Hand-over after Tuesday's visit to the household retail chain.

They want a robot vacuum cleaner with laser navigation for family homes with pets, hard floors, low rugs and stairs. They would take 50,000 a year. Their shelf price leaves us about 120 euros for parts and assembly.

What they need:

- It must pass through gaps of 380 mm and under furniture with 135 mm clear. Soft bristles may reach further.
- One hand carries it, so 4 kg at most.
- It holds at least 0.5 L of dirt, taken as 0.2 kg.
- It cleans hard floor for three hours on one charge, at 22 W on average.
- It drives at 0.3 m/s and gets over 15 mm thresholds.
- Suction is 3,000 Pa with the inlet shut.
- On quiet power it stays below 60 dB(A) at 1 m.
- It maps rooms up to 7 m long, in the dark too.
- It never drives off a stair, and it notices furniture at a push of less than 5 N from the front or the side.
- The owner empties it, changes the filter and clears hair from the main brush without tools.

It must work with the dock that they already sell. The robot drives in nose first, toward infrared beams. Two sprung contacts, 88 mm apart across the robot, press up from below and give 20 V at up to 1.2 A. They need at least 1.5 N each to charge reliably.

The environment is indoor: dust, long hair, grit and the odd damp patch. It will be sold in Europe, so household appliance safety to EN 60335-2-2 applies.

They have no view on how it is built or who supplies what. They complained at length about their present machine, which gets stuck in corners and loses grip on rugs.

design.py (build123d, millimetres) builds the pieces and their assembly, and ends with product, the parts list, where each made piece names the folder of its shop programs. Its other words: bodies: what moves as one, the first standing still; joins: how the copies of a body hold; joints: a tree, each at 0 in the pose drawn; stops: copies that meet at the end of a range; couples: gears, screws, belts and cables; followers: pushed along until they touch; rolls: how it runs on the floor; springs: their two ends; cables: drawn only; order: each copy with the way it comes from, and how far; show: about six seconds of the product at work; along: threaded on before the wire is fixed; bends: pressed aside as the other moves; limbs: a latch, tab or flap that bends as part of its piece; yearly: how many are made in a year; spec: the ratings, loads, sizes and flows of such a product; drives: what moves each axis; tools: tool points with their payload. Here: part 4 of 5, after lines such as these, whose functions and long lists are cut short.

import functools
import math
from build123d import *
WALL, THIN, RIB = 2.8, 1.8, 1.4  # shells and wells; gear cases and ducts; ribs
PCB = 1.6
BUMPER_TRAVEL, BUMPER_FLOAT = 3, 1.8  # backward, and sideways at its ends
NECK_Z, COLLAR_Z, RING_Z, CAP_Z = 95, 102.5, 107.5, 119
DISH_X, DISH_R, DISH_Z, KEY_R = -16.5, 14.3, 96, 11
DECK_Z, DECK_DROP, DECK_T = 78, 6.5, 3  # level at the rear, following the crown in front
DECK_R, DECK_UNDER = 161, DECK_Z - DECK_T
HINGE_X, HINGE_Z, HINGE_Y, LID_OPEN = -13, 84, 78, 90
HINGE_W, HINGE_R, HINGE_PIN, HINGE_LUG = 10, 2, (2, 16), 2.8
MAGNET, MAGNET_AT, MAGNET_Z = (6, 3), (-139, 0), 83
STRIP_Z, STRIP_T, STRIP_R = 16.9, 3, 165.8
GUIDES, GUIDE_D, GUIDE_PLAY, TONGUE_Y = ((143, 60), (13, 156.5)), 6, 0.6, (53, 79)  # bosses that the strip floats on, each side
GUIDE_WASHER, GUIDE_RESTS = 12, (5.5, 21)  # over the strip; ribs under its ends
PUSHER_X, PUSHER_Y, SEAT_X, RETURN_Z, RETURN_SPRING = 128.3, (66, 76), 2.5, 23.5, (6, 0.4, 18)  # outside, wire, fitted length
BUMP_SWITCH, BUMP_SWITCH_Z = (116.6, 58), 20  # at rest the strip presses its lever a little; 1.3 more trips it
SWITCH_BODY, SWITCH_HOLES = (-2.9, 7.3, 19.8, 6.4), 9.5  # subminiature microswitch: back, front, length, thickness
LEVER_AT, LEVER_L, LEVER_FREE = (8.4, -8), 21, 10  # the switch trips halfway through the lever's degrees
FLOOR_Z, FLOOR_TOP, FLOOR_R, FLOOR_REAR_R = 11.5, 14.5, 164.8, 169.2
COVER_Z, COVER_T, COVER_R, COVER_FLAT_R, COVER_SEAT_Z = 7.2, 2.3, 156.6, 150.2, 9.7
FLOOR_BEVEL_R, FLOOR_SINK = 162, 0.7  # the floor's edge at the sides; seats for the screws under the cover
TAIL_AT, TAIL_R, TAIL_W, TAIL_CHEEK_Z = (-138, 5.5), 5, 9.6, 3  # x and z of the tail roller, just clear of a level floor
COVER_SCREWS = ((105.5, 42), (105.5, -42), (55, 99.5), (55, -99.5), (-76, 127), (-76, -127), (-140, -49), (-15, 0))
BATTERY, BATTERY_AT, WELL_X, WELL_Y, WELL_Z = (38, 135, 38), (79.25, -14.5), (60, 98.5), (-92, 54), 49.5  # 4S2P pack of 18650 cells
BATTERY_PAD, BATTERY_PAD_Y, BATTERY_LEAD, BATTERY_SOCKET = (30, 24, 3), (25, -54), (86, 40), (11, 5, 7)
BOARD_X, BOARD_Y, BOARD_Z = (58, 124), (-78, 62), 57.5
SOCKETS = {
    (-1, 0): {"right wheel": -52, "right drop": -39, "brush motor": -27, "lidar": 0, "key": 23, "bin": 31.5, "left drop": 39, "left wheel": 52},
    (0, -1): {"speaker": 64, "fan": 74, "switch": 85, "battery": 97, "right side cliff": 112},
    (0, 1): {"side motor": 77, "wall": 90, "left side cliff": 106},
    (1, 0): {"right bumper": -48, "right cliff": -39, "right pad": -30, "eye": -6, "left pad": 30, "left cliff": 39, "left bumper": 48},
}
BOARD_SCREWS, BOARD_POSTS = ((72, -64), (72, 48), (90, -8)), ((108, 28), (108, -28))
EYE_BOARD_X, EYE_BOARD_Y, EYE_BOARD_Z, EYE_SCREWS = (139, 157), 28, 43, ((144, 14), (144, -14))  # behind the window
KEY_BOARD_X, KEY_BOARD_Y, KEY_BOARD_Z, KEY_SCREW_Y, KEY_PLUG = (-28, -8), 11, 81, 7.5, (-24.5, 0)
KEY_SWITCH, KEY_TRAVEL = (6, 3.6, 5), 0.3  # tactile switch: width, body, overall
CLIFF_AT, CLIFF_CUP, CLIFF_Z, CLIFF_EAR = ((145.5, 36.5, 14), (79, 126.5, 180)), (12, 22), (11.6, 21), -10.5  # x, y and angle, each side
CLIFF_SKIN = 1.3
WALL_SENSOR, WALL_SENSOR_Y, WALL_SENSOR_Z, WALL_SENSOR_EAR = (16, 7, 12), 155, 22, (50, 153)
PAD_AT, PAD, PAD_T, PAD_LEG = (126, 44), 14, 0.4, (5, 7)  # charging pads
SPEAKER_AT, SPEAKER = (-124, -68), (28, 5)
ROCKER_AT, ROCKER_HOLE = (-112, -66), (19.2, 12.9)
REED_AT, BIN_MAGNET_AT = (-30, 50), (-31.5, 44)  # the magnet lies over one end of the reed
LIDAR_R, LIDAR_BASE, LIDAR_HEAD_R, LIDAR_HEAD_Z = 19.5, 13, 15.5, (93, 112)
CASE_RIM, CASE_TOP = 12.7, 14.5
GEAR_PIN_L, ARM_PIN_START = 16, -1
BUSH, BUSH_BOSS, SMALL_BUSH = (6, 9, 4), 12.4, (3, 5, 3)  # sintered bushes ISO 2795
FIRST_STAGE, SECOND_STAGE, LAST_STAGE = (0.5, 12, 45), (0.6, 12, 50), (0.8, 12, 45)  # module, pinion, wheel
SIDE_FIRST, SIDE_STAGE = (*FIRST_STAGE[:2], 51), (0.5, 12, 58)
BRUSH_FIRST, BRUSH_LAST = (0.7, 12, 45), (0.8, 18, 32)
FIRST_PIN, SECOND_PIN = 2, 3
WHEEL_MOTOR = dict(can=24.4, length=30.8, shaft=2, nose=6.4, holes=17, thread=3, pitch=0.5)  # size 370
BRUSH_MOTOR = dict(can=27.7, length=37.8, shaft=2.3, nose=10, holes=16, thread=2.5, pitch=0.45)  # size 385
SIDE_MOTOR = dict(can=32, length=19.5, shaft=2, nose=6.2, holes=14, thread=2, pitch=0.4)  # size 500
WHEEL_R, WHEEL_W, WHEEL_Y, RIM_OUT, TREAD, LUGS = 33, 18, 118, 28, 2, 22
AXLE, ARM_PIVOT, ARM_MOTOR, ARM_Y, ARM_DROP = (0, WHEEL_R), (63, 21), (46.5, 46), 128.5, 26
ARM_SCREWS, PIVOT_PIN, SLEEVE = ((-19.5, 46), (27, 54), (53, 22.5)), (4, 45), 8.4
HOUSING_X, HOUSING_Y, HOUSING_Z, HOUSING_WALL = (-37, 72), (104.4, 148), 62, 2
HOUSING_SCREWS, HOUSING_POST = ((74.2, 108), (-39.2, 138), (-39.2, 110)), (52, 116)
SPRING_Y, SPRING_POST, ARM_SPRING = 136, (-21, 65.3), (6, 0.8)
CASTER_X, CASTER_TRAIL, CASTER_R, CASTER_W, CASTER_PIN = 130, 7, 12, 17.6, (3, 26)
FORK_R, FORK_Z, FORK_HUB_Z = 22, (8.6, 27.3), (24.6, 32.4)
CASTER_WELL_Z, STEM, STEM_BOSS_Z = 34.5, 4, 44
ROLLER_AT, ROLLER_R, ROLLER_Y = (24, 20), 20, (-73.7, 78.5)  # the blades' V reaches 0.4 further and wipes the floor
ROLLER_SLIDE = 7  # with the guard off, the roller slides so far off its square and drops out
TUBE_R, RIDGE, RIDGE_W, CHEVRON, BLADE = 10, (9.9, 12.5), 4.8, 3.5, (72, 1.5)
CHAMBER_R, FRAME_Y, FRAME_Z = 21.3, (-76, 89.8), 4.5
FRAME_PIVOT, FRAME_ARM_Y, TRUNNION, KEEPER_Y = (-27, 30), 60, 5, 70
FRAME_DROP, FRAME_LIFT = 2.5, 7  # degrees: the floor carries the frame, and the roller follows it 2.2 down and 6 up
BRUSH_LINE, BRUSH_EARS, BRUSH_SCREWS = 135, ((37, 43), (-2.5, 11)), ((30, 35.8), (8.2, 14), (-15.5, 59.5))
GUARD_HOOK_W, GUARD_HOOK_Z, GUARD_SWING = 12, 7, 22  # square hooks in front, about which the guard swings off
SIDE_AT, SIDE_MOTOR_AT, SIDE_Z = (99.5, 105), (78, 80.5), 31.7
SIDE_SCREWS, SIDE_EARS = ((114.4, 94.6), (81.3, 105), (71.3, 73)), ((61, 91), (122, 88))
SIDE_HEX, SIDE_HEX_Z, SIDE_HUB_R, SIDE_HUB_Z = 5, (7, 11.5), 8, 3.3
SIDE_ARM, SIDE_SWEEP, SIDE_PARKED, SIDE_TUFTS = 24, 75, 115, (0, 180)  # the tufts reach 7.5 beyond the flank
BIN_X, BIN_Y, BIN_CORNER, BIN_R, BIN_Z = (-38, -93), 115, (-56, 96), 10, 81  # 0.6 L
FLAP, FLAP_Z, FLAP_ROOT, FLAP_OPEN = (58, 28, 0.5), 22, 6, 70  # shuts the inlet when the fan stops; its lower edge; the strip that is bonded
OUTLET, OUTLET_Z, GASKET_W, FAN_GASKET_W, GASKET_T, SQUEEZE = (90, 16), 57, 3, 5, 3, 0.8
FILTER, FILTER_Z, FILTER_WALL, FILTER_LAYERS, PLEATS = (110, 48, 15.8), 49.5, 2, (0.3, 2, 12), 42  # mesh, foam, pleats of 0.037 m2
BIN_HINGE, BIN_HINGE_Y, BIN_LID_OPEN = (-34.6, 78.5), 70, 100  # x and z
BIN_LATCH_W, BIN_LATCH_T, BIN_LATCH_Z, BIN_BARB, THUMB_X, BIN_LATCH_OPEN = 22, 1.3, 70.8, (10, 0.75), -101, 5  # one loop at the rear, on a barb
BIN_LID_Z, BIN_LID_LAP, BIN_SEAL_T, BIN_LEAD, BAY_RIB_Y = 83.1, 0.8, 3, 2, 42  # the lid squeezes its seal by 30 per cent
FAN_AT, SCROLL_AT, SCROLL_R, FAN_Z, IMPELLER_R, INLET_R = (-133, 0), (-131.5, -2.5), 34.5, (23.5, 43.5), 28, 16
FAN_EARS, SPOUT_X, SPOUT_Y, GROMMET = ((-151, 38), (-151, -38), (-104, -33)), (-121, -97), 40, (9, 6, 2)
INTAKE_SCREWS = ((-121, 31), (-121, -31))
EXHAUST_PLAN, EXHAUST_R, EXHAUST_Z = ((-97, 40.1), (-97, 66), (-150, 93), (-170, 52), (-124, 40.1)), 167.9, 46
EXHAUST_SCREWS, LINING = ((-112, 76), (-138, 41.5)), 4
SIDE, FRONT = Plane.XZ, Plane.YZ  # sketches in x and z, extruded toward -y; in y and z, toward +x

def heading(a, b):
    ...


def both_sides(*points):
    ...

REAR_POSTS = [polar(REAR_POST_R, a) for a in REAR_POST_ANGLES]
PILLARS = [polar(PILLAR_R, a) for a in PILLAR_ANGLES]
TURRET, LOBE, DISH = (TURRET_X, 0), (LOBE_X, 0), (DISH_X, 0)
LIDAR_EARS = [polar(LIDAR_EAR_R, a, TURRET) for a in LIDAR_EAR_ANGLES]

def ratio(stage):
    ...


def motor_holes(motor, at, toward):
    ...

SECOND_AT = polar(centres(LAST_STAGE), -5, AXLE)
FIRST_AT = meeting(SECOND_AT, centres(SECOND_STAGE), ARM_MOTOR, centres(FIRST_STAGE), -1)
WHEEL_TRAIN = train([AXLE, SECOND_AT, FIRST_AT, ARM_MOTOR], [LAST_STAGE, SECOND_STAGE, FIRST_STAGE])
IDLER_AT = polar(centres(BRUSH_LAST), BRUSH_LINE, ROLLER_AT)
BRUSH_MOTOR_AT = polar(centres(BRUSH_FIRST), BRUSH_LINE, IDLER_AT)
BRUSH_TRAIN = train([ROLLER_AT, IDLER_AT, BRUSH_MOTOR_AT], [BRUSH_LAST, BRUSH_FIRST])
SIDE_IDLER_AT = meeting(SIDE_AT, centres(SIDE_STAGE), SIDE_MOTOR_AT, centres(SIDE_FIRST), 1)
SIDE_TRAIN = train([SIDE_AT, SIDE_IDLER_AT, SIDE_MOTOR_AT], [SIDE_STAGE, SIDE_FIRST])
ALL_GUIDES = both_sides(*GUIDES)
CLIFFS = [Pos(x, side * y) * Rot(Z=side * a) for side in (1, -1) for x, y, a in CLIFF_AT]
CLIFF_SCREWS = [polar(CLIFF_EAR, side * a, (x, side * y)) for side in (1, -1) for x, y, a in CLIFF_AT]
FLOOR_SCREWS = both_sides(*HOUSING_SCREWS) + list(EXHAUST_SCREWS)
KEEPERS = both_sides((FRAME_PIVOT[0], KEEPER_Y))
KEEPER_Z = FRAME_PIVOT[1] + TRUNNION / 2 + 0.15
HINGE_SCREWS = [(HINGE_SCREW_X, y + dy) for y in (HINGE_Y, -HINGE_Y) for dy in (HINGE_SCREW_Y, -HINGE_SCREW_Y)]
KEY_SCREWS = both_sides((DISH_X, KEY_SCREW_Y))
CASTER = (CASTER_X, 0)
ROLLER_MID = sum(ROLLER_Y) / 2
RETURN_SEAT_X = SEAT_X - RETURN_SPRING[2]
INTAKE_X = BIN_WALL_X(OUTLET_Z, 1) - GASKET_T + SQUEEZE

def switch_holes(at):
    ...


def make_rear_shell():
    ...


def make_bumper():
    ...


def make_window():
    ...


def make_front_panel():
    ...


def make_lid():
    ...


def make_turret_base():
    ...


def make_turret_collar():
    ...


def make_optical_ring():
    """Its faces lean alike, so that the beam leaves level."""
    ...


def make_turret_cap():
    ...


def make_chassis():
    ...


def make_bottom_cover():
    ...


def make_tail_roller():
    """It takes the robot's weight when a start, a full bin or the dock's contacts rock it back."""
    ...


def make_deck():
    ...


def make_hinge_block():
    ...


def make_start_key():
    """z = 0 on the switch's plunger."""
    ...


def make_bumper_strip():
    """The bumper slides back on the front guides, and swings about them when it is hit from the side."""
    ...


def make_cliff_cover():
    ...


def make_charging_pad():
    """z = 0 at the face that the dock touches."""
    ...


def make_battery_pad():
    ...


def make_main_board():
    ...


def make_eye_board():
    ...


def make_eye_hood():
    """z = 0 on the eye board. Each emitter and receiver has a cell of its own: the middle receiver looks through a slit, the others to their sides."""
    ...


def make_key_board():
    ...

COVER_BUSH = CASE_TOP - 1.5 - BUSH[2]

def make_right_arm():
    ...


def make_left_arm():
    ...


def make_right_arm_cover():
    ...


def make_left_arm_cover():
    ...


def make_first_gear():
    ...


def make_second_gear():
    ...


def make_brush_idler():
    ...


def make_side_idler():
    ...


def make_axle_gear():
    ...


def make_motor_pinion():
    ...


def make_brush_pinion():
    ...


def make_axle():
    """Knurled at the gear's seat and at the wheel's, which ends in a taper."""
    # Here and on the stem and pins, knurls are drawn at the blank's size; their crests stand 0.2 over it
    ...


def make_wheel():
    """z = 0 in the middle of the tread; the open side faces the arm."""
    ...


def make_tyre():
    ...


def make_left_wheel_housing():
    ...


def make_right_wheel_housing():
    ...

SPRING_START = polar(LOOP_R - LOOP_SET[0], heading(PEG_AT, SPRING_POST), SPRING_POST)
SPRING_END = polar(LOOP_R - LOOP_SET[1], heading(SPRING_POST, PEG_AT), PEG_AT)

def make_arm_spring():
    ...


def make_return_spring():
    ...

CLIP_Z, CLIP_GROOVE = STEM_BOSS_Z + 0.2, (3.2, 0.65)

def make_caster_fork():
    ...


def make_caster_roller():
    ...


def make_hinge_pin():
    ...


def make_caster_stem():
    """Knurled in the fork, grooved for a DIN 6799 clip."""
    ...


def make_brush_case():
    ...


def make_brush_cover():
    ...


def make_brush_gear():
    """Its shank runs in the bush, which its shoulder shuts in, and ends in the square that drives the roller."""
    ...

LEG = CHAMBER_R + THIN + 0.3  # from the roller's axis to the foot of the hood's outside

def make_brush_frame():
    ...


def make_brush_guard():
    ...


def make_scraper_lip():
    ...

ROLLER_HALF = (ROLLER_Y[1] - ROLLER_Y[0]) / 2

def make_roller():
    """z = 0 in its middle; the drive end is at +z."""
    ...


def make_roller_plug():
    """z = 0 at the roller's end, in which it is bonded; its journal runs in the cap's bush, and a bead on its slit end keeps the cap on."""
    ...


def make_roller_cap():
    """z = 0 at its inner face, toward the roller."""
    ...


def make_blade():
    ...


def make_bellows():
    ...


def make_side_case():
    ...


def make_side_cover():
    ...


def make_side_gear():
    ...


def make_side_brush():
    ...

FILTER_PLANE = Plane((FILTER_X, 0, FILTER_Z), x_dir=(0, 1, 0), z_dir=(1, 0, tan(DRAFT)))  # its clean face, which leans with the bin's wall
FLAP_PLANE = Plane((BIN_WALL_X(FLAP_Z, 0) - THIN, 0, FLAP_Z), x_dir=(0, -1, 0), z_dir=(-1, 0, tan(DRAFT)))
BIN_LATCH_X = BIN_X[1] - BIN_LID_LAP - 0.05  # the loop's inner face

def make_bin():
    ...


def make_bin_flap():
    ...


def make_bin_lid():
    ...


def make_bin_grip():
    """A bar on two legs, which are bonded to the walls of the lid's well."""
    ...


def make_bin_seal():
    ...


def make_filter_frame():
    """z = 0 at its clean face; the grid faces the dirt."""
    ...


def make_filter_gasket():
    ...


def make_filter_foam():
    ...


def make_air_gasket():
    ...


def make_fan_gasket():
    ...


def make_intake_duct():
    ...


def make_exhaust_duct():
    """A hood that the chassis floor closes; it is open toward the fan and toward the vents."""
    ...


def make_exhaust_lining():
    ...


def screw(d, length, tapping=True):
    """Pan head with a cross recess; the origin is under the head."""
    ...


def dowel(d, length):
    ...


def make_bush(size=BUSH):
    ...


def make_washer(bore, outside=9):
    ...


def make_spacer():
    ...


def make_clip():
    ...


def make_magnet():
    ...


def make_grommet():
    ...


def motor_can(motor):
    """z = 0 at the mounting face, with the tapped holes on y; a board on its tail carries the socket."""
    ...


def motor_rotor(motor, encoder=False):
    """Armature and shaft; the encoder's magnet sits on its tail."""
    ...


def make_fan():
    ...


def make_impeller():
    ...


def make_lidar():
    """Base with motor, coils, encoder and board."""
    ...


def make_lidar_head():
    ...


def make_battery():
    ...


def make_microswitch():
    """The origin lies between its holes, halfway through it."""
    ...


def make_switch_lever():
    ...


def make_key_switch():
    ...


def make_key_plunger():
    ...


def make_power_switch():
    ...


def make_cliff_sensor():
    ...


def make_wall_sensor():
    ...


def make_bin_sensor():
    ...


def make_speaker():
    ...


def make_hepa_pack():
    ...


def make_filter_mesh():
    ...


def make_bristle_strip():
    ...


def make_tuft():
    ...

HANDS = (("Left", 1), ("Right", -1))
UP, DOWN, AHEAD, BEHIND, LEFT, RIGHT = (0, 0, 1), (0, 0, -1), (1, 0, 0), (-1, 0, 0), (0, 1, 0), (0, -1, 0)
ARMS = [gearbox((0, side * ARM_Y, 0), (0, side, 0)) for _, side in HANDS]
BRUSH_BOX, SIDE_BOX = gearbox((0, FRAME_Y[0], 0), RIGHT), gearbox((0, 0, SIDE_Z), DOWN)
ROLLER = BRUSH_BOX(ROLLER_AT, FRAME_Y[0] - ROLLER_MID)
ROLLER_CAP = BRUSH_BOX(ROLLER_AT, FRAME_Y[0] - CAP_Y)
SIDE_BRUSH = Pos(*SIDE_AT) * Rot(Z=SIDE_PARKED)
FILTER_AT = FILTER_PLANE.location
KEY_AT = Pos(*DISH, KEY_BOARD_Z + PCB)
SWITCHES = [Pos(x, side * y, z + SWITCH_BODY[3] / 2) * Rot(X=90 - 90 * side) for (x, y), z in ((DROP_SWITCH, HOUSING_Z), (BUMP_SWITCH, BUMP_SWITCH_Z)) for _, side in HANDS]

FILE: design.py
BUMP_PRESET = LEVER_FREE - math.degrees(math.asin((PUSHER_X - BUMP_SWITCH[0] - LEVER_AT[0] - 0.12) / LEVER_L))
LEVER_PRESETS = (0, 0, BUMP_PRESET, BUMP_PRESET)  # how far each lever is pressed at rest


def from_above(points, z):
    return [Pos(x, y, z) for x, y in points]

def from_below(points, z):
    return [Pos(x, y, z) * Rot(X=180) for x, y in points]


def along(origin, way):
    return Plane(origin, z_dir=way).location


def strips(rows):
    """Places of the blades or bristle strips, two to each V of the roller."""
    lean = math.atan(2 * CHEVRON / (BLADE[0] + 1))
    ways = [Vector(-math.sin(lean), 0, side * math.cos(lean)) for side in (1, -1)]
    return [ROLLER * Rot(Z=90 * k) * Plane((CHEVRON, 0, 0), x_dir=way, z_dir=way.cross(Vector(RIGHT))).location for k in rows for way in ways]


if __name__ == "__main__":
    short, usual, long = (screw(2.9, length) for length in (8, 9.5, 13))
    small_short, small, small_long = (screw(2.2, length) for length in (6.5, 9.5, 13))
    bush, washer, magnet, grommet, hinge_pin = make_bush(), make_washer(3.2), make_magnet(), make_grommet(), make_hinge_pin()
    wheel, tyre, axle, axle_gear, second_gear, first_gear, motor_pinion = make_wheel(), make_tyre(), make_axle(), make_axle_gear(), make_second_gear(), make_first_gear(), make_motor_pinion()
    wheel_motor, wheel_rotor, arm_spring, return_spring = motor_can(WHEEL_MOTOR), motor_rotor(WHEEL_MOTOR, True), make_arm_spring(), make_return_spring()
    microswitch, lever, cliff_cover, cliff_sensor, hinge_block = make_microswitch(), make_switch_lever(), make_cliff_cover(), make_cliff_sensor(), make_hinge_block()
    blade, bristle_strip, tuft, charging_pad, battery_pad = make_blade(), make_bristle_strip(), make_tuft(), make_charging_pad(), make_battery_pad()
    shaft = lambda box, gears, k: box(gears[k][0], 0, gears[k][1])
    spring_way = (SPRING_END[0] - SPRING_START[0], 0, SPRING_END[1] - SPRING_START[1])

    assembly = Compound(children=[
        make_chassis(),  # Chassis-1
        make_bottom_cover(),  # Bottom cover-1
        make_deck(),  # Deck-1
        make_rear_shell(),  # Rear shell-1
        make_bumper(),  # Bumper-1
        make_window(),  # Window-1
        make_bumper_strip(),  # Bumper strip-1
        make_front_panel(),  # Front panel-1
        make_lid(),  # Lid-1
        *[Pos(0, side * HINGE_Y) * hinge_block for _, side in HANDS],  # Hinge block
        *[along((x, side * (y - HINGE_PIN[1] / 2), z), (0, side, 0)) * hinge_pin for (x, z), y in (((HINGE_X, HINGE_Z), HINGE_Y), (BIN_HINGE, BIN_HINGE_Y)) for _, side in HANDS],  # Hinge pin
        along((TAIL_AT[0], -HINGE_PIN[1] / 2, TAIL_AT[1]), LEFT) * hinge_pin,  # Hinge pin-5
        along((TAIL_AT[0], 0, TAIL_AT[1]), LEFT) * make_tail_roller(),  # Tail roller-1
        *[Pos(*at, z) * magnet for at, z in ((MAGNET_AT, MAGNET_Z), (MAGNET_AT, MAGNET_Z - MAGNET[1]), (BIN_MAGNET_AT, BIN_LID_Z + THIN - MAGNET[1]))],  # Magnet
        make_turret_base(),  # Turret base-1
        Pos(*TURRET, NECK_Z) * make_turret_collar(),  # Turret collar-1
        Pos(*TURRET, COLLAR_Z) * make_optical_ring(),  # Optical ring-1
        Pos(*TURRET, RING_Z) * make_turret_cap(),  # Turret cap-1
        KEY_AT * Pos(Z=KEY_SWITCH[2]) * make_start_key(),  # Start key-1
        make_lidar(),  # Lidar-1
        Pos(*TURRET) * make_lidar_head(),  # Lidar head-1

        make_left_wheel_housing(),  # Left wheel housing-1
        make_right_wheel_housing(),  # Right wheel housing-1
        ARMS[0]() * make_left_arm(),  # Left arm-1
        ARMS[1]() * make_right_arm(),  # Right arm-1
        ARMS[0]() * make_left_arm_cover(),  # Left arm cover-1
        ARMS[1]() * make_right_arm_cover(),  # Right arm cover-1
        *[arm(AXLE, WHEEL_Y - ARM_Y) * wheel for arm in ARMS],  # Wheel
        *[arm(AXLE, WHEEL_Y - ARM_Y) * tyre for arm in ARMS],  # Tyre
        *[arm(AXLE) * axle for arm in ARMS],  # Axle
        *[arm(AXLE) * axle_gear for arm in ARMS],  # Axle gear
        *[shaft(arm, WHEEL_TRAIN, 1) * second_gear for arm in ARMS],  # Second gear
        *[shaft(arm, WHEEL_TRAIN, 2) * first_gear for arm in ARMS],  # First gear
        *[place * motor_pinion for place in (*[shaft(arm, WHEEL_TRAIN, 3) for arm in ARMS], shaft(SIDE_BOX, SIDE_TRAIN, 2))],  # Motor pinion
        *[arm(ARM_MOTOR, 0, heading(ARM_MOTOR, FIRST_AT)) * wheel_motor for arm in ARMS],  # Wheel motor
        *[arm(ARM_MOTOR) * wheel_rotor for arm in ARMS],  # Wheel motor rotor
        *[arm(at, THIN) * screw(3, 5, False) for arm in ARMS for at in motor_holes(WHEEL_MOTOR, ARM_MOTOR, FIRST_AT)],  # Wheel motor screw
        *[place * dowel(FIRST_PIN, GEAR_PIN_L) for place in (*[arm(FIRST_AT, ARM_PIN_START) for arm in ARMS], SIDE_BOX(SIDE_IDLER_AT))],  # Small gear pin
        *[place * dowel(SECOND_PIN, GEAR_PIN_L) for place in (*[arm(SECOND_AT, ARM_PIN_START) for arm in ARMS], BRUSH_BOX(IDLER_AT))],  # Gear pin
        *[arm(AXLE, height) * bush for height in (THIN + 0.2 - BUSH[2], COVER_BUSH) for arm in ARMS],  # Bush
        BRUSH_BOX(ROLLER_AT, THIN + 0.2 - BUSH[2]) * bush,  # Bush-5
        ROLLER_CAP * Pos(Z=-BUSH[2] - 0.1) * bush,  # Bush-6
        SIDE_BOX(SIDE_AT, CASE_RIM - 0.2) * bush,  # Bush-7
        *[place * make_bush(SMALL_BUSH) for place in (BRUSH_BOX(ROLLER_AT, CASE_RIM - 0.1), SIDE_BOX(SIDE_AT, THIN + 0.1 - SMALL_BUSH[2]))],  # Small bush
        *[box(at, CASE_TOP) * small for box, places in zip((*ARMS, BRUSH_BOX, SIDE_BOX), (ARM_SCREWS, ARM_SCREWS, BRUSH_SCREWS, SIDE_SCREWS)) for at in places],  # Gearbox screw
        *[arm(ARM_PIVOT, HOUSING_Y[1] - ARM_Y - PIVOT_PIN[1]) * dowel(*PIVOT_PIN) for arm in ARMS],  # Pivot pin
        *[along((SPRING_START[0], side * SPRING_Y, SPRING_START[1]), spring_way) * arm_spring for _, side in HANDS],  # Arm spring
        *[place * microswitch for place in SWITCHES],  # Microswitch
        *[place * Pos(*LEVER_AT) * Rot(Z=preset - LEVER_FREE) * lever for place, preset in zip(SWITCHES, LEVER_PRESETS)],  # Switch lever
        *[Pos((place * Pos(x, y)).position) * Pos(Z=SWITCH_BODY[3] / 2) * small_long for place in SWITCHES for x, y in switch_holes((0, 0))],  # Switch screw

        Pos(*CASTER) * make_caster_fork(),  # Caster fork-1
        Pos(*CASTER) * make_caster_stem(),  # Caster stem-1
        along((CASTER_X - CASTER_TRAIL, 0, CASTER_R), LEFT) * make_caster_roller(),  # Caster roller-1
        along((CASTER_X - CASTER_TRAIL, -CASTER_PIN[1] / 2, CASTER_R), LEFT) * dowel(*CASTER_PIN),  # Caster pin-1
        Pos(*CASTER, CLIP_Z) * make_clip(),  # Caster clip-1
        *[place * washer for place in from_above(KEEPERS, KEEPER_Z) + from_above(FAN_EARS, FAN_Z[0] + 2 + GROMMET[2])],  # Washer
        *[place * make_washer(3.2, GUIDE_WASHER) for place in from_above(ALL_GUIDES, STRIP_Z + STRIP_T + 0.15)],  # Guide washer
        Pos(*CASTER, FORK_HUB_Z[1]) * make_washer(4.3),  # Caster washer-1

        make_brush_frame(),  # Brush frame-1
        make_brush_guard(),  # Brush guard-1
        make_scraper_lip(),  # Scraper lip-1
        make_bellows(),  # Bellows-1
        BRUSH_BOX() * make_brush_case(),  # Brush case-1
        BRUSH_BOX() * make_brush_cover(),  # Brush cover-1
        shaft(BRUSH_BOX, BRUSH_TRAIN, 0) * make_brush_gear(),  # Brush gear-1
        shaft(BRUSH_BOX, BRUSH_TRAIN, 1) * make_brush_idler(),  # Brush idler-1
        shaft(BRUSH_BOX, BRUSH_TRAIN, 2) * make_brush_pinion(),  # Brush pinion-1
        BRUSH_BOX(BRUSH_MOTOR_AT, 0, BRUSH_LINE + 180) * motor_can(BRUSH_MOTOR),  # Brush motor-1
        BRUSH_BOX(BRUSH_MOTOR_AT) * motor_rotor(BRUSH_MOTOR),  # Brush motor rotor-1
        *[BRUSH_BOX(at, THIN) * screw(2.5, 5, False) for at in motor_holes(BRUSH_MOTOR, BRUSH_MOTOR_AT, IDLER_AT)],  # Brush motor screw
        *[BRUSH_BOX(at, THIN) * usual for at in BRUSH_EARS],  # Brush case screw
        ROLLER * make_roller(),  # Roller-1
        ROLLER * Pos(Z=-ROLLER_HALF) * make_roller_plug(),  # Roller plug-1
        ROLLER_CAP * make_roller_cap(),  # Roller cap-1
        *[place * blade for place in strips((0, 2))],  # Blade
        *[place * bristle_strip for place in strips((1, 3))],  # Bristle strip

        SIDE_BOX() * make_side_case(),  # Side case-1
        SIDE_BOX() * make_side_cover(),  # Side cover-1
        shaft(SIDE_BOX, SIDE_TRAIN, 0) * make_side_gear(),  # Side gear-1
        shaft(SIDE_BOX, SIDE_TRAIN, 1) * make_side_idler(),  # Side idler-1
        SIDE_BOX(SIDE_MOTOR_AT, 0, heading(SIDE_IDLER_AT, SIDE_MOTOR_AT)) * motor_can(SIDE_MOTOR),  # Side motor-1
        SIDE_BOX(SIDE_MOTOR_AT) * motor_rotor(SIDE_MOTOR),  # Side motor rotor-1
        *[SIDE_BOX(at, THIN) * screw(2, 5, False) for at in motor_holes(SIDE_MOTOR, SIDE_MOTOR_AT, SIDE_IDLER_AT)],  # Side motor screw
        SIDE_BRUSH * make_side_brush(),  # Side brush-1
        *[SIDE_BRUSH * Rot(Z=a) * tuft for a in SIDE_TUFTS],  # Tuft
        from_below([SIDE_AT], SIDE_HEX_Z[0] - 1.6)[0] * small,  # Side brush screw-1

        make_bin(),  # Bin-1
        make_bin_flap(),  # Bin flap-1
        make_bin_lid(),  # Bin lid-1
        make_bin_grip(),  # Bin grip-1
        Pos(Z=BIN_LID_Z - BIN_SEAL_T) * make_bin_seal(),  # Bin seal-1
        FILTER_AT * make_filter_frame(),  # Filter frame-1
        FILTER_AT * make_hepa_pack(),  # HEPA pack-1
        FILTER_AT * Pos(Z=FILTER_LAYERS[2]) * make_filter_foam(),  # Filter foam-1
        FILTER_AT * Pos(Z=sum(FILTER_LAYERS[1:])) * make_filter_mesh(),  # Filter mesh-1
        FILTER_AT * Pos(Z=-GASKET_T) * make_filter_gasket(),  # Filter gasket-1
        FRONT.offset(INTAKE_X).location * Pos(0, OUTLET_Z) * make_air_gasket(),  # Air gasket-1
        make_intake_duct(),  # Intake duct-1
        Pos(*FAN_AT, FAN_Z[1]) * make_fan_gasket(),  # Fan gasket-1
        make_fan(),  # Fan-1
        Pos(*FAN_AT) * make_impeller(),  # Fan rotor-1
        *[place * grommet for place in from_above(FAN_EARS, FAN_Z[0])],  # Grommet
        *[place * make_spacer() for place in from_above(FAN_EARS, FAN_Z[0] - GROMMET[2])],  # Spacer
        make_exhaust_duct(),  # Exhaust duct-1
        Pos(Z=EXHAUST_Z - THIN - LINING) * make_exhaust_lining(),  # Exhaust lining-1

        Pos(*BATTERY_AT, COVER_Z + COVER_T) * make_battery(),  # Battery-1
        *[Pos(BATTERY_AT[0], y, WELL_Z - BATTERY_PAD[2]) * battery_pad for y in BATTERY_PAD_Y],  # Battery pad
        *[place * charging_pad for place in from_above(both_sides(PAD_AT), COVER_Z - PAD_T)],  # Charging pad
        Pos(Z=BOARD_Z) * make_main_board(),  # Main board-1
        Pos(Z=EYE_BOARD_Z) * make_eye_board(),  # Eye board-1
        Pos(Z=EYE_BOARD_Z + PCB) * make_eye_hood(),  # Eye hood-1
        Pos(Z=KEY_BOARD_Z) * make_key_board(),  # Key board-1
        KEY_AT * make_key_switch(),  # Key switch-1
        KEY_AT * make_key_plunger(),  # Key plunger-1
        Pos(*ROCKER_AT, DECK_Z) * make_power_switch(),  # Power switch-1
        *[place * cliff_cover for place in CLIFFS],  # Cliff cover
        *[place * cliff_sensor for place in CLIFFS],  # Cliff sensor
        Pos(Z=WALL_SENSOR_Z) * make_wall_sensor(),  # Wall sensor-1
        Pos(*REED_AT, DECK_UNDER) * make_bin_sensor(),  # Bin sensor-1
        Pos(*SPEAKER_AT, FLOOR_TOP) * make_speaker(),  # Speaker-1
        *[along((RETURN_SEAT_X, side * GUIDES[1][1], RETURN_Z), AHEAD) * return_spring for _, side in HANDS],  # Return spring

        *[place * usual for place in from_below(COVER_SCREWS, COVER_SEAT_Z)],  # Cover screw
        *[place * usual for place in from_below(FLOOR_SCREWS, FLOOR_Z + FLOOR_SINK)],  # Floor screw
        *[place * usual for place in from_above(SIDE_EARS, SIDE_Z) + from_above(KEEPERS, KEEPER_Z + 0.8)],  # Module screw
        *[place * usual for place in from_above(both_sides(HOUSING_POST) + list(INTAKE_SCREWS), DECK_Z) + from_above(BOARD_POSTS, BOARD_Z + PCB + THIN)],  # Deck screw
        *[place * long for place in from_above(REAR_POSTS, DECK_Z + 2)],  # Shell screw
        *[place * long for place in from_above(FAN_EARS, FAN_Z[0] + 2.8 + GROMMET[2])],  # Fan screw
        *[place * short for place in from_above(ALL_GUIDES, STRIP_Z + STRIP_T + 0.95)],  # Guide screw
        *[place * short for place in from_above(BOARD_SCREWS, BOARD_Z + PCB)],  # Board screw
        *[place * small for place in from_below(PILLARS, STRIP_Z)],  # Strip screw
        *[place * small for place in from_above(CLIFF_SCREWS, CLIFF_Z[1] + CLIFF_SKIN + 1.2) + from_above([WALL_SENSOR_EAR], WALL_SENSOR_Z + 2)],  # Sensor screw
        *[place * small for place in from_above(EYE_SCREWS, EYE_BOARD_Z + PCB + 2)],  # Hood screw
        *[place * small_short for place in from_above(KEY_SCREWS, KEY_BOARD_Z + PCB)],  # Small board screw
        *[place * small_short for place in from_above(HINGE_SCREWS, DECK_Z + 2)],  # Hinge screw
        *[place * screw(2.5, 10, False) for place in from_above(LIDAR_EARS, DECK_Z + THIN)],  # Lidar screw
    ])


# ================================================================ pieces
WHITE, BLACK, GREY, NATURAL = "#f1f2f3 plastic", "#1b1b1d plastic", "#8d9094 plastic", "#e9e4d4 plastic"


def made(material, finish, *names, **more):
    return {name: {"folder": name.lower().replace(" ", "_"), "material": material, "finish": finish, **more} for name in names}


def bought(what, *names, **more):
    return {name: {"bought": what, **more} for name in names}


def unit(what, fixed, moving, grams, finishes, **more):
    return {**bought(what, fixed, grams=grams[0], finish=finishes[0], **more), **bought(what, moving, grams=grams[1], finish=finishes[1])}


def tapped(points, d, pitch, top, depth):
    return [{"male": False, "d": d, "pitch": pitch, "from": [x, y, top], "to": [x, y, top - depth]} for x, y in points]


def motor_unit(what, name, motor, grams):
    return unit(what, name, f"{name} rotor", grams, ("zinc steel", "steel"), threads=tapped(both_sides((0, motor["holes"] / 2)), motor["thread"], motor["pitch"], 0, 4))


PIECES = {
    **made("ABS", WHITE, "Rear shell", "Front panel", "Lid"),
    **made("PC-ABS", WHITE, "Bumper", "Turret base", "Turret collar", "Turret cap"),
    **made("PC", "#232426 plastic", "Window"),  # a grade that passes infrared
    **made("PC", "#0c0c0e plastic", "Optical ring"),
    **made("PC", "clear", "Cliff cover"),
    **made("ABS", "#c4c5ca plastic", "Deck", "Start key"),
    **made("ABS", BLACK, "Chassis", "Bottom cover", "Bumper strip", "Left wheel housing", "Right wheel housing", "Brush frame", "Intake duct", "Exhaust duct", "Eye hood"),
    **made("ABS", "#45474b plastic", "Left arm", "Right arm", "Left arm cover", "Right arm cover", "Wheel", "Brush guard", "Brush cover", "Side case", "Side cover"),
    **made("PA6-GF30", "#45474b plastic", "Brush case"),  # it carries the hottest motor
    **made("ABS", GREY, "Roller", "Roller cap", "Bin lid", "Bin grip", "Filter frame"),
    **made("ABS", "clear", "Bin"),
    **made("acetal (POM)", NATURAL, "Axle gear", "First gear", "Brush gear", "Side idler"),
    **made("PA6", NATURAL, "Second gear", "Brush idler", "Side gear", "Roller plug"),  # acetal runs on nylon
    **made("acetal (POM)", BLACK, "Hinge block", "Caster fork"),
    **made("PA6", BLACK, "Caster roller", "Tail roller", "Side brush"),
    **made("TPE", "black rubber", "Tyre"),
    **made("silicone", "grey rubber", "Bellows"),
    **made("rubber NBR", "#d9542b rubber", "Blade"),
    **made("rubber NBR", "black rubber", "Scraper lip", "Bin flap"),
    **made("foam", "dark grey foam", "Air gasket", "Filter gasket", "Fan gasket", "Bin seal", "Filter foam", "Exhaust lining", "Battery pad"),
    **made("brass C360", "brass", "Motor pinion", "Brush pinion"),
    **made("brass C260", "nickel", "Charging pad"),
    **made("cold-heading steel C10C", "nickel", "Axle", "Caster stem", "Hinge pin"),
    **made("stainless steel 304", "stainless steel", "Arm spring", "Return spring"),
    **made("FR4", "green plastic", "Main board", "Eye board", "Key board"),
    **motor_unit("DC motor 370, 14.4 V 3 W, 6000 rpm, with Hall encoder", "Wheel motor", WHEEL_MOTOR, (42, 18)),
    **motor_unit("DC motor 385, 14.4 V 12 W, 9500 rpm", "Brush motor", BRUSH_MOTOR, (58, 27)),
    **motor_unit("DC motor 500, 14.4 V 1.5 W, 4800 rpm", "Side motor", SIDE_MOTOR, (32, 14)),
    **unit("brushless DC motor with blower fan, 14.4 V 25 W, 3000 Pa at 22000 rpm, with driver", "Fan", "Fan rotor", (125, 40), (NATURAL, GREY)),
    **unit("time-of-flight lidar 5 V 1 W, 8 m, with brushless motor", "Lidar", "Lidar head", (30, 15), (BLACK, BLACK), threads=tapped(LIDAR_EARS, 2.5, 0.45, DECK_UNDER, 7)),
    **unit("subminiature microswitch with lever, 30 V 0.1 A", "Microswitch", "Switch lever", (1.8, 0.2), (BLACK, "stainless steel")),
    **unit("tactile switch 6 x 6 x 5, 12 V 50 mA", "Key switch", "Key plunger", (0.25, 0.05), (BLACK, BLACK)),
    **bought("lithium-ion battery pack 4S2P 14.4 V 5.2 Ah, with protection board and thermistor", "Battery", grams=400, finish="#1f6fd0 plastic"),
    **bought("snap-in rocker switch 21 x 15, 24 V 6 A", "Power switch", grams=4, finish=BLACK),
    **bought("infrared cliff sensor 3.3 V", "Cliff sensor", grams=3, finish=BLACK),
    **bought("infrared wall sensor 3.3 V", "Wall sensor", grams=3, finish=BLACK),
    **bought("reed sensor, self-adhesive", "Bin sensor", grams=1, finish=BLACK),
    **bought("speaker 28 mm, 8 ohm 1 W", "Speaker", grams=7, finish="zinc steel"),
    **bought("HEPA H13 pleat pack 106 x 44 x 12", "HEPA pack", grams=9, finish="white", material="card"),
    **bought("nylon filter mesh 106 x 44", "Filter mesh", grams=0.7, finish="white", material="fabric"),
    **bought("nylon bristle strip 72 x 10", "Bristle strip", grams=0.8, finish=BLACK, material="PA6", flexible=True),
    **bought("nylon bristle tuft 60", "Tuft", grams=0.3, finish=BLACK, material="PA6", flexible=True),
    **bought("rubber grommet 6 x 4.2 for a 2 mm wall", "Grommet", grams=0.3, finish="black rubber", material="rubber"),
    **bought("steel spacer sleeve 4.2 x 3.1 x 6", "Spacer", grams=0.3, finish="zinc steel", material="steel"),
    **bought("sintered bronze bush 6 x 9 x 4", "Bush", grams=0.9, finish="bronze", material="sintered bronze"),
    **bought("sintered bronze bush 3 x 5 x 3", "Small bush", grams=0.25, finish="bronze", material="sintered bronze"),
    **bought("MAGNET 6x3", "Magnet"),
    **bought("large washer ISO 7093 M3, 3.2 x 9 x 0.8", "Washer", grams=0.35, finish="zinc steel", material="steel"),
    **bought("mudguard washer M3, 3.2 x 12 x 0.8", "Guide washer", grams=0.65, finish="zinc steel", material="steel"),
    **bought("ISO7089 M4", "Caster washer"),
    **bought("DIN6799 3.2", "Caster clip"),
    **bought("ISO2338 2x16", "Small gear pin"),
    **bought("ISO2338 3x16", "Gear pin"),
    **bought("ISO2338 3x26", "Caster pin"),
    **bought("ISO2338 4x45", "Pivot pin"),
    **bought("ISO7045 M3x5", "Wheel motor screw"),  # the four sizes of machine screw are bought with a locking patch
    **bought("ISO7045 M2.5x5", "Brush motor screw"),
    **bought("ISO7045 M2x5", "Side motor screw"),
    **bought("ISO7045 M2.5x10", "Lidar screw"),
    **bought("TAPPING 2.9x8", "Guide screw", "Board screw"),
    **bought("TAPPING 2.9x9.5", "Cover screw", "Floor screw", "Module screw", "Deck screw", "Brush case screw"),
    **bought("TAPPING 2.9x13", "Shell screw", "Fan screw"),
    **bought("TAPPING 2.2x6.5", "Small board screw", "Hinge screw"),
    **bought("TAPPING 2.2x9.5", "Gearbox screw", "Strip screw", "Sensor screw", "Side brush screw", "Hood screw"),
    **bought("TAPPING 2.2x13", "Switch screw"),
}


def copies(name, first, last=None):
    return [f"{name}-{k}" for k in range(first, (last or first) + 1)]


def ones(*names):
    return [f"{name}-1" for name in names]


# ================================================================ bodies, joints and gearing
BODIES = {
    "chassis": ones("Chassis"),
    "bumper": ones("Bumper", "Window", "Bumper strip") + copies("Strip screw", 1, 6),
    "lid": ones("Lid", "Magnet") + copies("Hinge pin", 1, 2),
    "bin": ones("Bin", "Bin flap"),
    "bin lid": ones("Bin lid", "Bin grip", "Bin seal") + ["Magnet-3"] + copies("Hinge pin", 3, 4),
    "filter": ones("Filter frame", "HEPA pack", "Filter foam", "Filter mesh", "Filter gasket"),
    "start key": ones("Start key", "Key plunger"),
    "lidar": ones("Lidar head"),
    "fan": ones("Fan rotor"),
    "caster": ones("Caster fork", "Caster stem", "Caster pin", "Caster clip", "Caster washer"),
    "caster roller": ones("Caster roller"),
    "tail roller": ones("Tail roller"),
    "brush frame": ones("Brush frame", "Brush guard", "Scraper lip", "Bellows", "Brush case", "Brush cover", "Brush motor", "Roller cap") + ["Gear pin-3", "Bush-5", "Bush-6", "Small bush-1"]
    + copies("Brush motor screw", 1, 2) + copies("Brush case screw", 1, 2) + copies("Gearbox screw", 7, 9),
    "main brush": ones("Roller", "Roller plug", "Brush gear") + copies("Blade", 1, 4) + copies("Bristle strip", 1, 4),
    "brush idler": ones("Brush idler"),
    "brush motor": ones("Brush motor rotor", "Brush pinion"),
    "side brush": ones("Side brush", "Side gear", "Side brush screw") + copies("Tuft", 1, 2),
    "side idler": ones("Side idler"),
    "side motor": ["Side motor rotor-1", "Motor pinion-3"],
}


def hinge(name, on, at, axis, **more):
    return {"name": name, "type": "hinge", "on": on, "moves": name, "at": list(at), "axis": list(axis), **more}


def across(at, y):
    return at[0], y, at[1]


def mesh(follows, drive, stage, pinion, wheel):
    return {"follows": follows, "drive": drive, "ratio": -ratio(stage), "between": [pinion, wheel]}


def drive(joint, fixed, moving, rated, peak, rpm):
    return {"joint": joint, "by": [fixed, moving], "rated": rated, "peak": peak, "speed": 6 * rpm, "brake": False}


GEAR_Y, BIN_OUT, FILTER_OUT, FILTER_UP = FRAME_Y[0] - CASE_RIM / 2, 75, 60, tuple(FILTER_PLANE.y_dir)
JOINTS = [
    hinge("brush frame", "chassis", across(FRAME_PIVOT, 0), RIGHT, range=[-FRAME_DROP, FRAME_LIFT], lifted=True, holds_by="load"),
    hinge("main brush", "brush frame", across(ROLLER_AT, ROLLER_MID), RIGHT),
    hinge("brush idler", "brush frame", across(IDLER_AT, GEAR_Y), RIGHT),
    hinge("brush motor", "brush frame", across(BRUSH_MOTOR_AT, FRAME_Y[0]), RIGHT),
    hinge("side brush", "chassis", (*SIDE_AT, FLOOR_TOP), DOWN),
    hinge("side idler", "chassis", (*SIDE_IDLER_AT, SIDE_Z - CASE_RIM / 2), DOWN),
    hinge("side motor", "chassis", (*SIDE_MOTOR_AT, SIDE_Z), DOWN),
    hinge("fan", "chassis", (*FAN_AT, FAN_Z[0]), UP),
    hinge("lidar", "chassis", (*TURRET, LIDAR_HEAD_Z[0]), UP),
    hinge("caster", "chassis", (*CASTER, CASTER_WELL_Z), UP),
    hinge("caster roller", "caster", (CASTER_X - CASTER_TRAIL, 0, CASTER_R), LEFT),
    # Rocked back by 0.2 degrees, the robot stands on its tail roller; each charging pad then bears on the dock with about 2 N
    hinge("tail roller", "chassis", across(TAIL_AT, 0), LEFT),
    # Two magnets hold the lid shut; open, it leans 4 degrees past its balance on the stop
    hinge("lid", "chassis", (HINGE_X, 0, HINGE_Z), LEFT, range=[0, LID_OPEN], holds_by="hand"),
    {"name": "bin", "type": "slide", "on": "chassis", "moves": "bin", "at": [sum(BIN_X) / 2, 0, BIN_Z], "axis": UP, "range": [0, BIN_OUT], "after": {"lid": LID_OPEN}, "comes_out": True, "holds_by": "hand"},
    hinge("bin lid", "bin", across(BIN_HINGE, 0), LEFT, range=[0, BIN_LID_OPEN], after={"lid": LID_OPEN, "bin": BIN_OUT, "bin latch": BIN_LATCH_OPEN}, holds_by=ones("Bin lid", "Bin")),
    {"name": "filter", "type": "slide", "on": "bin", "moves": "filter", "at": list(FILTER_PLANE.origin), "axis": FILTER_UP, "range": [0, FILTER_OUT],
     "after": {"lid": LID_OPEN, "bin": BIN_OUT, "bin lid": BIN_LID_OPEN}, "comes_out": True, "holds_by": ones("Filter gasket", "Bin")},
    {"name": "bumper", "type": "slide", "on": "chassis", "moves": "bumper", "at": [GUIDES[0][0], 0, STRIP_Z], "axis": BEHIND, "range": [0, BUMPER_TRAVEL]},
    {"name": "start key", "type": "slide", "on": "chassis", "moves": "start key", "at": [*DISH, DISH_Z], "axis": DOWN, "range": [0, KEY_TRAVEL], "holds_by": ones("Key switch", "Key plunger")},
]
STOPS = [
    {"joint": "brush frame", "at": -FRAME_DROP, "between": ones("Brush frame", "Chassis")},
    {"joint": "brush frame", "at": FRAME_LIFT, "between": ones("Brush frame", "Deck")},
    {"joint": "lid", "at": 0, "between": ones("Lid", "Deck")},
    {"joint": "lid", "at": LID_OPEN, "between": ones("Lid", "Deck")},
    {"joint": "bin", "at": 0, "between": ones("Bin", "Chassis")},
    {"joint": "bin lid", "at": 0, "between": ones("Bin seal", "Bin")},
    {"joint": "bin lid", "at": BIN_LID_OPEN, "between": ones("Bin lid", "Bin")},
    {"joint": "filter", "at": 0, "between": ones("Filter frame", "Bin")},
    {"joint": "bumper", "at": 0, "between": ones("Bumper strip", "Chassis")},
    {"joint": "bumper", "at": BUMPER_TRAVEL, "between": ones("Bumper", "Rear shell")},
]
LIMBS = [
    {"name": "bin latch", "of": "Bin lid-1", "box": [[THUMB_X - 1, -BIN_LATCH_W / 2 - 1, BIN_LATCH_Z - 3], [BIN_LATCH_X + 0.5, BIN_LATCH_W / 2 + 1, BIN_LID_Z - 0.1]],
     "at": [BIN_LATCH_X - BIN_LATCH_T / 2, 0, BIN_LID_Z - 0.1], "axis": LEFT, "range": [0, BIN_LATCH_OPEN]},
    {"name": "bin flap", "of": "Bin flap-1", "box": [[FLAP_PLANE.origin.X - 2, -FLAP[0] / 2 - 1, FLAP_Z - 1], [BIN_X[0], FLAP[0] / 2 + 1, FLAP_Z + FLAP[1] - FLAP_ROOT]],
     "at": list(FLAP_PLANE.from_local_coords((0, FLAP[1] - FLAP_ROOT, FLAP[2]))), "axis": LEFT, "range": [0, FLAP_OPEN]},
]

COUPLES = [
    mesh("brush idler", "main brush", BRUSH_LAST, "Brush idler-1", "Brush gear-1"),
    mesh("brush motor", "brush idler", BRUSH_FIRST, "Brush pinion-1", "Brush idler-1"),
    mesh("side idler", "side brush", SIDE_STAGE, "Side idler-1", "Side gear-1"),
    mesh("side motor", "side idler", SIDE_FIRST, "Motor pinion-3", "Side idler-1"),
]
DRIVES = [
    drive("main brush", "Brush motor-1", "Brush motor rotor-1", 0.07, 0.25, 1200),
    drive("side brush", "Side motor-1", "Side motor rotor-1", 0.03, 0.12, 200),
    drive("fan", "Fan-1", "Fan rotor-1", 0.012, 0.02, 22000),  # its driver holds it to 25 W: rated torque up to 15000 rpm, top speed with the mouth shut
    drive("lidar", "Lidar-1", "Lidar head-1", 0.003, 0.006, 300),
]
# Pinions are bonded with retaining compound. Bushes, gear pins and pivot pins are light presses, and are shut in at both ends.
# Teeth, pins and thrust pads in all four gear cases get a synthetic grease (PAO with PTFE) that suits plastics, before the covers go on.
JOINS = [
    ["Window-1", "Bumper-1", "glue"], ["Front panel-1", "Deck-1", "snap"], ["Power switch-1", "Deck-1", "snap"], ["Bin sensor-1", "Deck-1", "glue"],
    ["Magnet-1", "Lid-1", "glue"], ["Magnet-2", "Deck-1", "glue"], ["Magnet-3", "Bin lid-1", "glue"],
    ["Turret collar-1", "Turret base-1", "snap"], ["Optical ring-1", "Turret collar-1", "glue"], ["Turret cap-1", "Optical ring-1", "glue"],
    ["Key switch-1", "Key board-1", "solder"], ["Speaker-1", "Chassis-1", "glue"], ["Hinge pin-5", "Bottom cover-1", "press"], ["Scraper lip-1", "Brush guard-1", "glue"],
    ["Caster stem-1", "Caster fork-1", "press"], ["Caster pin-1", "Caster fork-1", "snap"], ["Caster clip-1", "Caster stem-1", "snap"],
    ["Brush guard-1", "Brush frame-1", "snap"], ["Bellows-1", "Brush frame-1", "snap"], ["Gear pin-3", "Brush case-1", "press"], ["Bush-5", "Brush case-1", "press"],
    ["Bush-6", "Roller cap-1", "press"], ["Roller plug-1", "Roller-1", "glue"], ["Brush pinion-1", "Brush motor rotor-1", "glue"],
    ["Small gear pin-3", "Side case-1", "press"], ["Bush-7", "Side cover-1", "press"], ["Motor pinion-3", "Side motor rotor-1", "glue"],
    ["Small bush-1", "Brush cover-1", "press"], ["Small bush-2", "Side case-1", "press"],
    ["Bin flap-1", "Bin-1", "glue"], ["Bin grip-1", "Bin lid-1", "glue"], ["Bin seal-1", "Bin lid-1", "glue"],
    ["HEPA pack-1", "Filter frame-1", "glue"], ["Filter mesh-1", "Filter frame-1", "glue"], ["Filter gasket-1", "Filter frame-1", "glue"],
    ["Air gasket-1", "Intake duct-1", "glue"], ["Fan gasket-1", "Fan-1", "glue"], ["Exhaust lining-1", "Exhaust duct-1", "glue"],
    *[[strip, "Roller-1", "glue"] for strip in copies("Blade", 1, 4) + copies("Bristle strip", 1, 4)],
    *[[tuft, "Side brush-1", "glue"] for tuft in copies("Tuft", 1, 2)],
    *[[grommet, "Fan-1", "snap"] for grommet in copies("Grommet", 1, 3)],
]
SPRINGS, FOLLOWERS = [], []
for n, (hand, side) in enumerate(HANDS, 1):
    name, case, housing, y = hand.lower(), f"{hand} arm-1", f"{hand} wheel housing-1", side * (ARM_Y + CASE_RIM / 2)
    arm, wheel, second, first, motor = (f"{name} {part}" for part in ("arm", "wheel", "second gear", "first gear", "motor"))
    BODIES[arm] = [case, f"{hand} arm cover-1", f"Wheel motor-{n}", f"Small gear pin-{n}", f"Gear pin-{n}", f"Bush-{n}", f"Bush-{n + 2}"]
    BODIES[arm] += copies("Wheel motor screw", 2 * n - 1, 2 * n) + copies("Gearbox screw", 3 * n - 2, 3 * n)
    BODIES[wheel] = [f"{part}-{n}" for part in ("Wheel", "Tyre", "Axle", "Axle gear")]
    BODIES[second], BODIES[first], BODIES[motor] = [f"Second gear-{n}"], [f"First gear-{n}"], [f"Wheel motor rotor-{n}", f"Motor pinion-{n}"]
    JOINTS += [hinge(arm, "chassis", across(ARM_PIVOT, side * ARM_Y), LEFT, range=[-ARM_DROP, 0], lifted=True)]
    JOINTS += [hinge(wheel, arm, across(AXLE, side * WHEEL_Y), LEFT), *[hinge(gear, arm, across(at, y), LEFT) for gear, at in ((second, SECOND_AT), (first, FIRST_AT), (motor, ARM_MOTOR))]]
    STOPS += [{"joint": arm, "at": at, "between": [case, housing]} for at in (0, -ARM_DROP)]
    COUPLES += [mesh(second, wheel, LAST_STAGE, f"Second gear-{n}", f"Axle gear-{n}"), mesh(first, second, SECOND_STAGE, f"First gear-{n}", f"Second gear-{n}"),
                mesh(motor, first, FIRST_STAGE, f"Motor pinion-{n}", f"First gear-{n}")]
    DRIVES += [drive(wheel, f"Wheel motor-{n}", f"Wheel motor rotor-{n}", 0.15, 0.55, 87)]
    SPRINGS += [{"copy": f"Arm spring-{n}", "from": ["chassis", across(SPRING_START, side * SPRING_Y)], "to": [arm, across(SPRING_END, side * SPRING_Y)]},
                {"copy": f"Return spring-{n}", "from": ["chassis", (RETURN_SEAT_X, side * GUIDES[1][1], RETURN_Z)], "to": ["bumper", (SEAT_X, side * GUIDES[1][1], RETURN_Z)]}]
    for k, lever, presser in ((n, f"{name} drop switch", case), (n + 2, f"{name} bumper switch", "Bumper strip-1")):
        BODIES[lever] = [f"Switch lever-{k}"]
        JOINTS += [hinge(lever, "chassis", (SWITCHES[k - 1] * Pos(*LEVER_AT)).position, (0, 0, side), range=[-LEVER_PRESETS[k - 1], LEVER_FREE - LEVER_PRESETS[k - 1]])]
        FOLLOWERS += [{"joint": lever, "between": [f"Switch lever-{k}", presser], "toward": -1}]
    JOINS += [[f"Tyre-{n}", f"Wheel-{n}", "overmould"], [f"Wheel-{n}", f"Axle-{n}", "press"], [f"Axle gear-{n}", f"Axle-{n}", "press"], [f"Motor pinion-{n}", f"Wheel motor rotor-{n}", "glue"],
              [f"Small gear pin-{n}", case, "press"], [f"Gear pin-{n}", case, "press"], [f"Bush-{n}", case, "press"], [f"Bush-{n + 2}", f"{hand} arm cover-1", "press"],
              [f"Pivot pin-{n}", housing, "press"], [f"Hinge pin-{n}", "Lid-1", "press"], [f"Hinge pin-{n + 2}", "Bin lid-1", "press"],
              [f"Charging pad-{n}", "Chassis-1", "snap"], [f"Battery pad-{n}", "Chassis-1", "glue"]]


# ================================================================ order of assembly
def put(names, way=None, travel=30, **more):
    return {"put": [names] if isinstance(names, str) else names, **({"from": list(way), "travel": travel} if way else {}), **more}


def group(name, *steps):
    return {"group": name, "steps": list(steps)}


def wheel_module(n, hand, side):
    out, inward = (0, side, 0), (0, -side, 0)
    return [
        group(f"{hand} axle", put(f"Axle-{n}"), put(f"Axle gear-{n}", out, 15)),
        group(f"{hand} cover", put(f"{hand} arm cover-1"), put(f"Bush-{n + 2}", inward, 10)),
        group(f"{hand} wheel", put(f"Wheel-{n}"), put(f"Tyre-{n}", in_place="poured")),
        group(f"{hand} drive", put(f"{hand} arm-1"), put([f"Bush-{n}", f"Small gear pin-{n}", f"Gear pin-{n}"], out, 20), put([f"Wheel motor-{n}", f"Wheel motor rotor-{n}"], inward),
              put(copies("Wheel motor screw", 2 * n - 1, 2 * n), out, 20), put(f"Motor pinion-{n}", out, 15), put(f"First gear-{n}", out, 20), put(f"@{hand} axle", out, 35),
              put(f"Second gear-{n}", out, 20), put(f"@{hand} cover", out, 15), put(copies("Gearbox screw", 3 * n - 2, 3 * n), out, 15), put(f"@{hand} wheel", inward, 40)),
        group(f"{hand} module", put(f"{hand} wheel housing-1"), put(f"@{hand} drive", DOWN, 70), put(f"Pivot pin-{n}", out, 50), put(f"Arm spring-{n}", UP, 20),
              put([f"Microswitch-{n}", f"Switch lever-{n}"], UP, 20), put(copies("Switch screw", 2 * n - 1, 2 * n), UP, 20)),
    ]


ORDER = [
    *[step for n, (hand, side) in enumerate(HANDS, 1) for step in wheel_module(n, hand, side)],
    group("roller cap", put("Roller cap-1"), put("Bush-6", RIGHT, 10)),
    group("roller", put("Roller-1"), put("Roller plug-1", LEFT, 10), put(copies("Blade", 1, 2), DOWN, 10), put(copies("Blade", 3, 4), UP, 10),
          put(copies("Bristle strip", 1, 2), AHEAD, 10), put(copies("Bristle strip", 3, 4), BEHIND, 10), put("@roller cap", LEFT, 10)),
    group("brush cover", put("Brush cover-1"), put("Small bush-1", LEFT, 10)),
    group("brush drive", put("Brush case-1"), put(["Bush-5", "Gear pin-3"], RIGHT, 20), put(ones("Brush motor", "Brush motor rotor"), LEFT, 15), put(copies("Brush motor screw", 1, 2), RIGHT, 20),
          put("Brush pinion-1", RIGHT, 15), put("Brush idler-1", RIGHT, 20), put("Brush gear-1", RIGHT), put("@brush cover", RIGHT, 10), put(copies("Gearbox screw", 7, 9), RIGHT, 15)),
    group("brush module", put("Brush frame-1"), put("@brush drive", RIGHT, 45), put(copies("Brush case screw", 1, 2), RIGHT), put("Bellows-1", BEHIND, 15)),
    group("side cover", put("Side cover-1"), put("Bush-7", UP, 10)),
    group("side drive", put("Side case-1"), put(["Small gear pin-3", "Small bush-2"], DOWN, 20), put(ones("Side motor", "Side motor rotor"), UP, 15), put(copies("Side motor screw", 1, 2), DOWN, 20),
          put("Motor pinion-3", DOWN, 15), put("Side idler-1", DOWN, 20), put("Side gear-1", DOWN, 20), put("@side cover", DOWN, 20), put(copies("Gearbox screw", 10, 12), DOWN, 15)),
    group("side brush", put("Side brush-1"), put(copies("Tuft", 1, 2), UP, 15)),
    group("caster roller", put("Caster roller-1"), put("Caster pin-1", LEFT, 25)),
    group("caster", put("Caster fork-1"), put("Caster stem-1", UP, 15), put("@caster roller", DOWN, 25), put("Caster washer-1", UP, 20)),
    group("guard", put("Brush guard-1"), put("Scraper lip-1", DOWN, 10)),
    group("bottom cover", put("Bottom cover-1"), put("Tail roller-1", DOWN, 15), put("Hinge pin-5", path=[[0, 18, 0], [0, 0, -15]])),
    group("fan", put(ones("Fan", "Fan rotor")), put(copies("Grommet", 1, 3), UP, 30), put(copies("Spacer", 1, 3), UP, 30), put("Fan gasket-1", UP, 10)),
    group("exhaust", put("Exhaust duct-1"), put("Exhaust lining-1", DOWN, 35)),
    group("intake", put("Intake duct-1"), put("Air gasket-1", AHEAD, 10)),
    group("filter", put("Filter frame-1"), *[put(layer, -FILTER_PLANE.z_dir, 20) for layer in ones("Filter mesh", "Filter foam", "HEPA pack", "Filter gasket")]),
    group("bin lid", put("Bin lid-1"), put(["Magnet-3", "Bin grip-1"], UP, 25), put("Bin seal-1", DOWN, 25)),
    group("bin", put("Bin-1"), put("Bin flap-1", path=[[-5, 0, 0], [0, 0, 65]]), put("@filter", FILTER_UP, FILTER_OUT), put("@bin lid", UP, 25),
          *[put(f"Hinge pin-{n}", path=[[0, side * 18, 0], [18, 0, 0]]) for n, (_, side) in enumerate(HANDS, 3)]),
    group("turret cover", put("Turret collar-1"), put("Optical ring-1", UP, 20), put("Turret cap-1", UP, 15)),
    group("key board", put("Key board-1"), put(ones("Key switch", "Key plunger"), UP, 10)),
    group("deck", put("Deck-1"), put("@key board", UP, 15), put(copies("Small board screw", 1, 2), UP, 15), put("Start key-1", UP, 15), put("Turret base-1", UP, 25),
          put(ones("Lidar", "Lidar head"), DOWN, 70), put(copies("Lidar screw", 1, 3), UP, 25),
          put(copies("Hinge block", 1, 2) + ["Magnet-2", "Power switch-1"], UP, 25), put(copies("Hinge screw", 1, 4), UP, 15), put("Bin sensor-1", DOWN, 35)),
    group("bumper", put("Bumper-1"), put("Window-1", BEHIND, 20)),
    group("lid", put("Lid-1"), put("Magnet-1", DOWN, 10)),
    put("Chassis-1"), put(copies("Charging pad", 1, 2), DOWN, 10),
    put("@caster", DOWN, 45), put("Caster clip-1", path=[[-8, 0, 0], [0, 0, 40]]),
    put("@brush module", UP, 80), put(copies("Washer", 1, 2), UP, 50), put("@side drive", UP, 75), put(copies("Module screw", 1, 4), UP, 60),
    put(["@Left module", "@Right module"], UP, 80),
    put(copies("Cliff cover", 1, 4) + ones("Wall sensor", "Speaker"), UP, 70), put(copies("Cliff sensor", 1, 4), UP, 70), put(copies("Sensor screw", 1, 5), UP, 65),
    put("@fan", UP, 65), put(copies("Washer", 3, 5), UP, 60), put(copies("Fan screw", 1, 3), UP, 65), put("@exhaust", UP, 65), put(copies("Floor screw", 1, 8), DOWN, 20), put("@intake", UP, 35),
    put("Bumper strip-1", UP, 65), put(copies("Guide washer", 1, 4), UP, 60), put(copies("Guide screw", 1, 4), UP, 65), put(copies("Return spring", 1, 2), UP, 60),
    put(["Microswitch-3", "Switch lever-3"], UP, 60), put(["Microswitch-4", "Switch lever-4"], UP, 60), put(copies("Switch screw", 5, 8), UP, 65),
    put(ones("Main board", "Eye board"), UP, 40), put("Eye hood-1", UP, 40), put(copies("Board screw", 1, 3) + copies("Hood screw", 1, 2), UP, 40),
    # The leads of lidar, key, bin sensor and rocker are plugged in while the deck is held 80 up
    put("@deck", UP, 80), put(copies("Deck screw", 1, 6), UP, 40),
    put("Rear shell-1", UP, 110), put(copies("Shell screw", 1, 4), UP, 25),
    put("@bumper", UP, 110), put(copies("Strip screw", 1, 6), DOWN, 25),
    put(copies("Battery pad", 1, 2), DOWN, 50), put("Battery-1", DOWN, 50), put("@bottom cover", DOWN, 20), put(copies("Cover screw", 1, 8), DOWN, 20),
    put("@roller", path=[[0, ROLLER_SLIDE, 0], [0, 0, -45]]),
    put("@guard", turn={"at": [ROLLER_AT[0] + LEG + 0.1, 0, GUARD_HOOK_Z], "axis": RIGHT, "angle": GUARD_SWING}, path=[[1.6, 0, 0], [0, 0, -15]]),
    put("@side brush", DOWN, 15), put("Side brush screw-1", DOWN, 20),
    put("@bin", UP, 80), put("@lid", UP, 40),
    *[put(f"Hinge pin-{n}", path=[[0, side * 18, 0], [18, 0, 0], [0, 0, 40]]) for n, (_, side) in enumerate(HANDS, 1)],
    put("Front panel-1", UP, 50), put("@turret cover", UP, 35),
]


# ================================================================ cables
PLUG_Z, DUCTWAY_Z, BIGHT_Z = BOARD_Z + PCB + 2.5, HOUSING_Z + 2, DECK_UNDER - 4
PLUG_DEPTH = {"battery": 7, "switch": 7, "brush motor": 5}  # how far the leads reach into the big sockets
POWER, SIGNAL, SLEEVED = ("red", "black"), ("yellow", "black"), ("black",)  # two wires side by side, or three to six in one sleeve


def socket(name):
    """Where a socket's mouth lies on the main board's edge, and the way that it faces."""
    (ax, ay), place = next((way, row[name]) for way, row in SOCKETS.items() if name in row)
    return ((BOARD_X[ax > 0], place) if ax else (place, BOARD_Y[ay > 0])), (ax, ay)


def plug(name):
    """Where a lead starts in its socket, and the way that it leaves."""
    (x, y), way = socket(name)
    return Vector(x, y, PLUG_Z) - Vector(way) * PLUG_DEPTH.get(name, 0), Vector(way)


def wires(d, colours, through, body="chassis", tags=None):
    """Wires side by side through (point, way); they end on a body, together or each on its own tag."""
    beside, rows = Vector(UP).cross(through[0][1]), []
    for (at, way), (_, before) in zip(through, through[:1] + through):
        if before.cross(way).length > 0.001:
            beside = beside.rotate(Axis((0, 0, 0), before.cross(way)), before.get_angle(way))
        rows.append([["chassis", tuple(at + beside * 1.05 * d * (k - (len(colours) - 1) / 2)), tuple(way)] for k in range(len(colours))])
    if tags:
        tags = min((tags, tags[::-1]), key=lambda order: math.dist(order[0], rows[-1][0][1]) + math.dist(order[1], rows[-1][1][1]))
    rows[-1] = [[body, tags[k] if tags else at, way] for k, (_, at, way) in enumerate(rows[-1])]
    return [{"d": d, "finish": f"{colour} plastic", "through": [row[k] for row in rows]} for k, colour in enumerate(colours)]
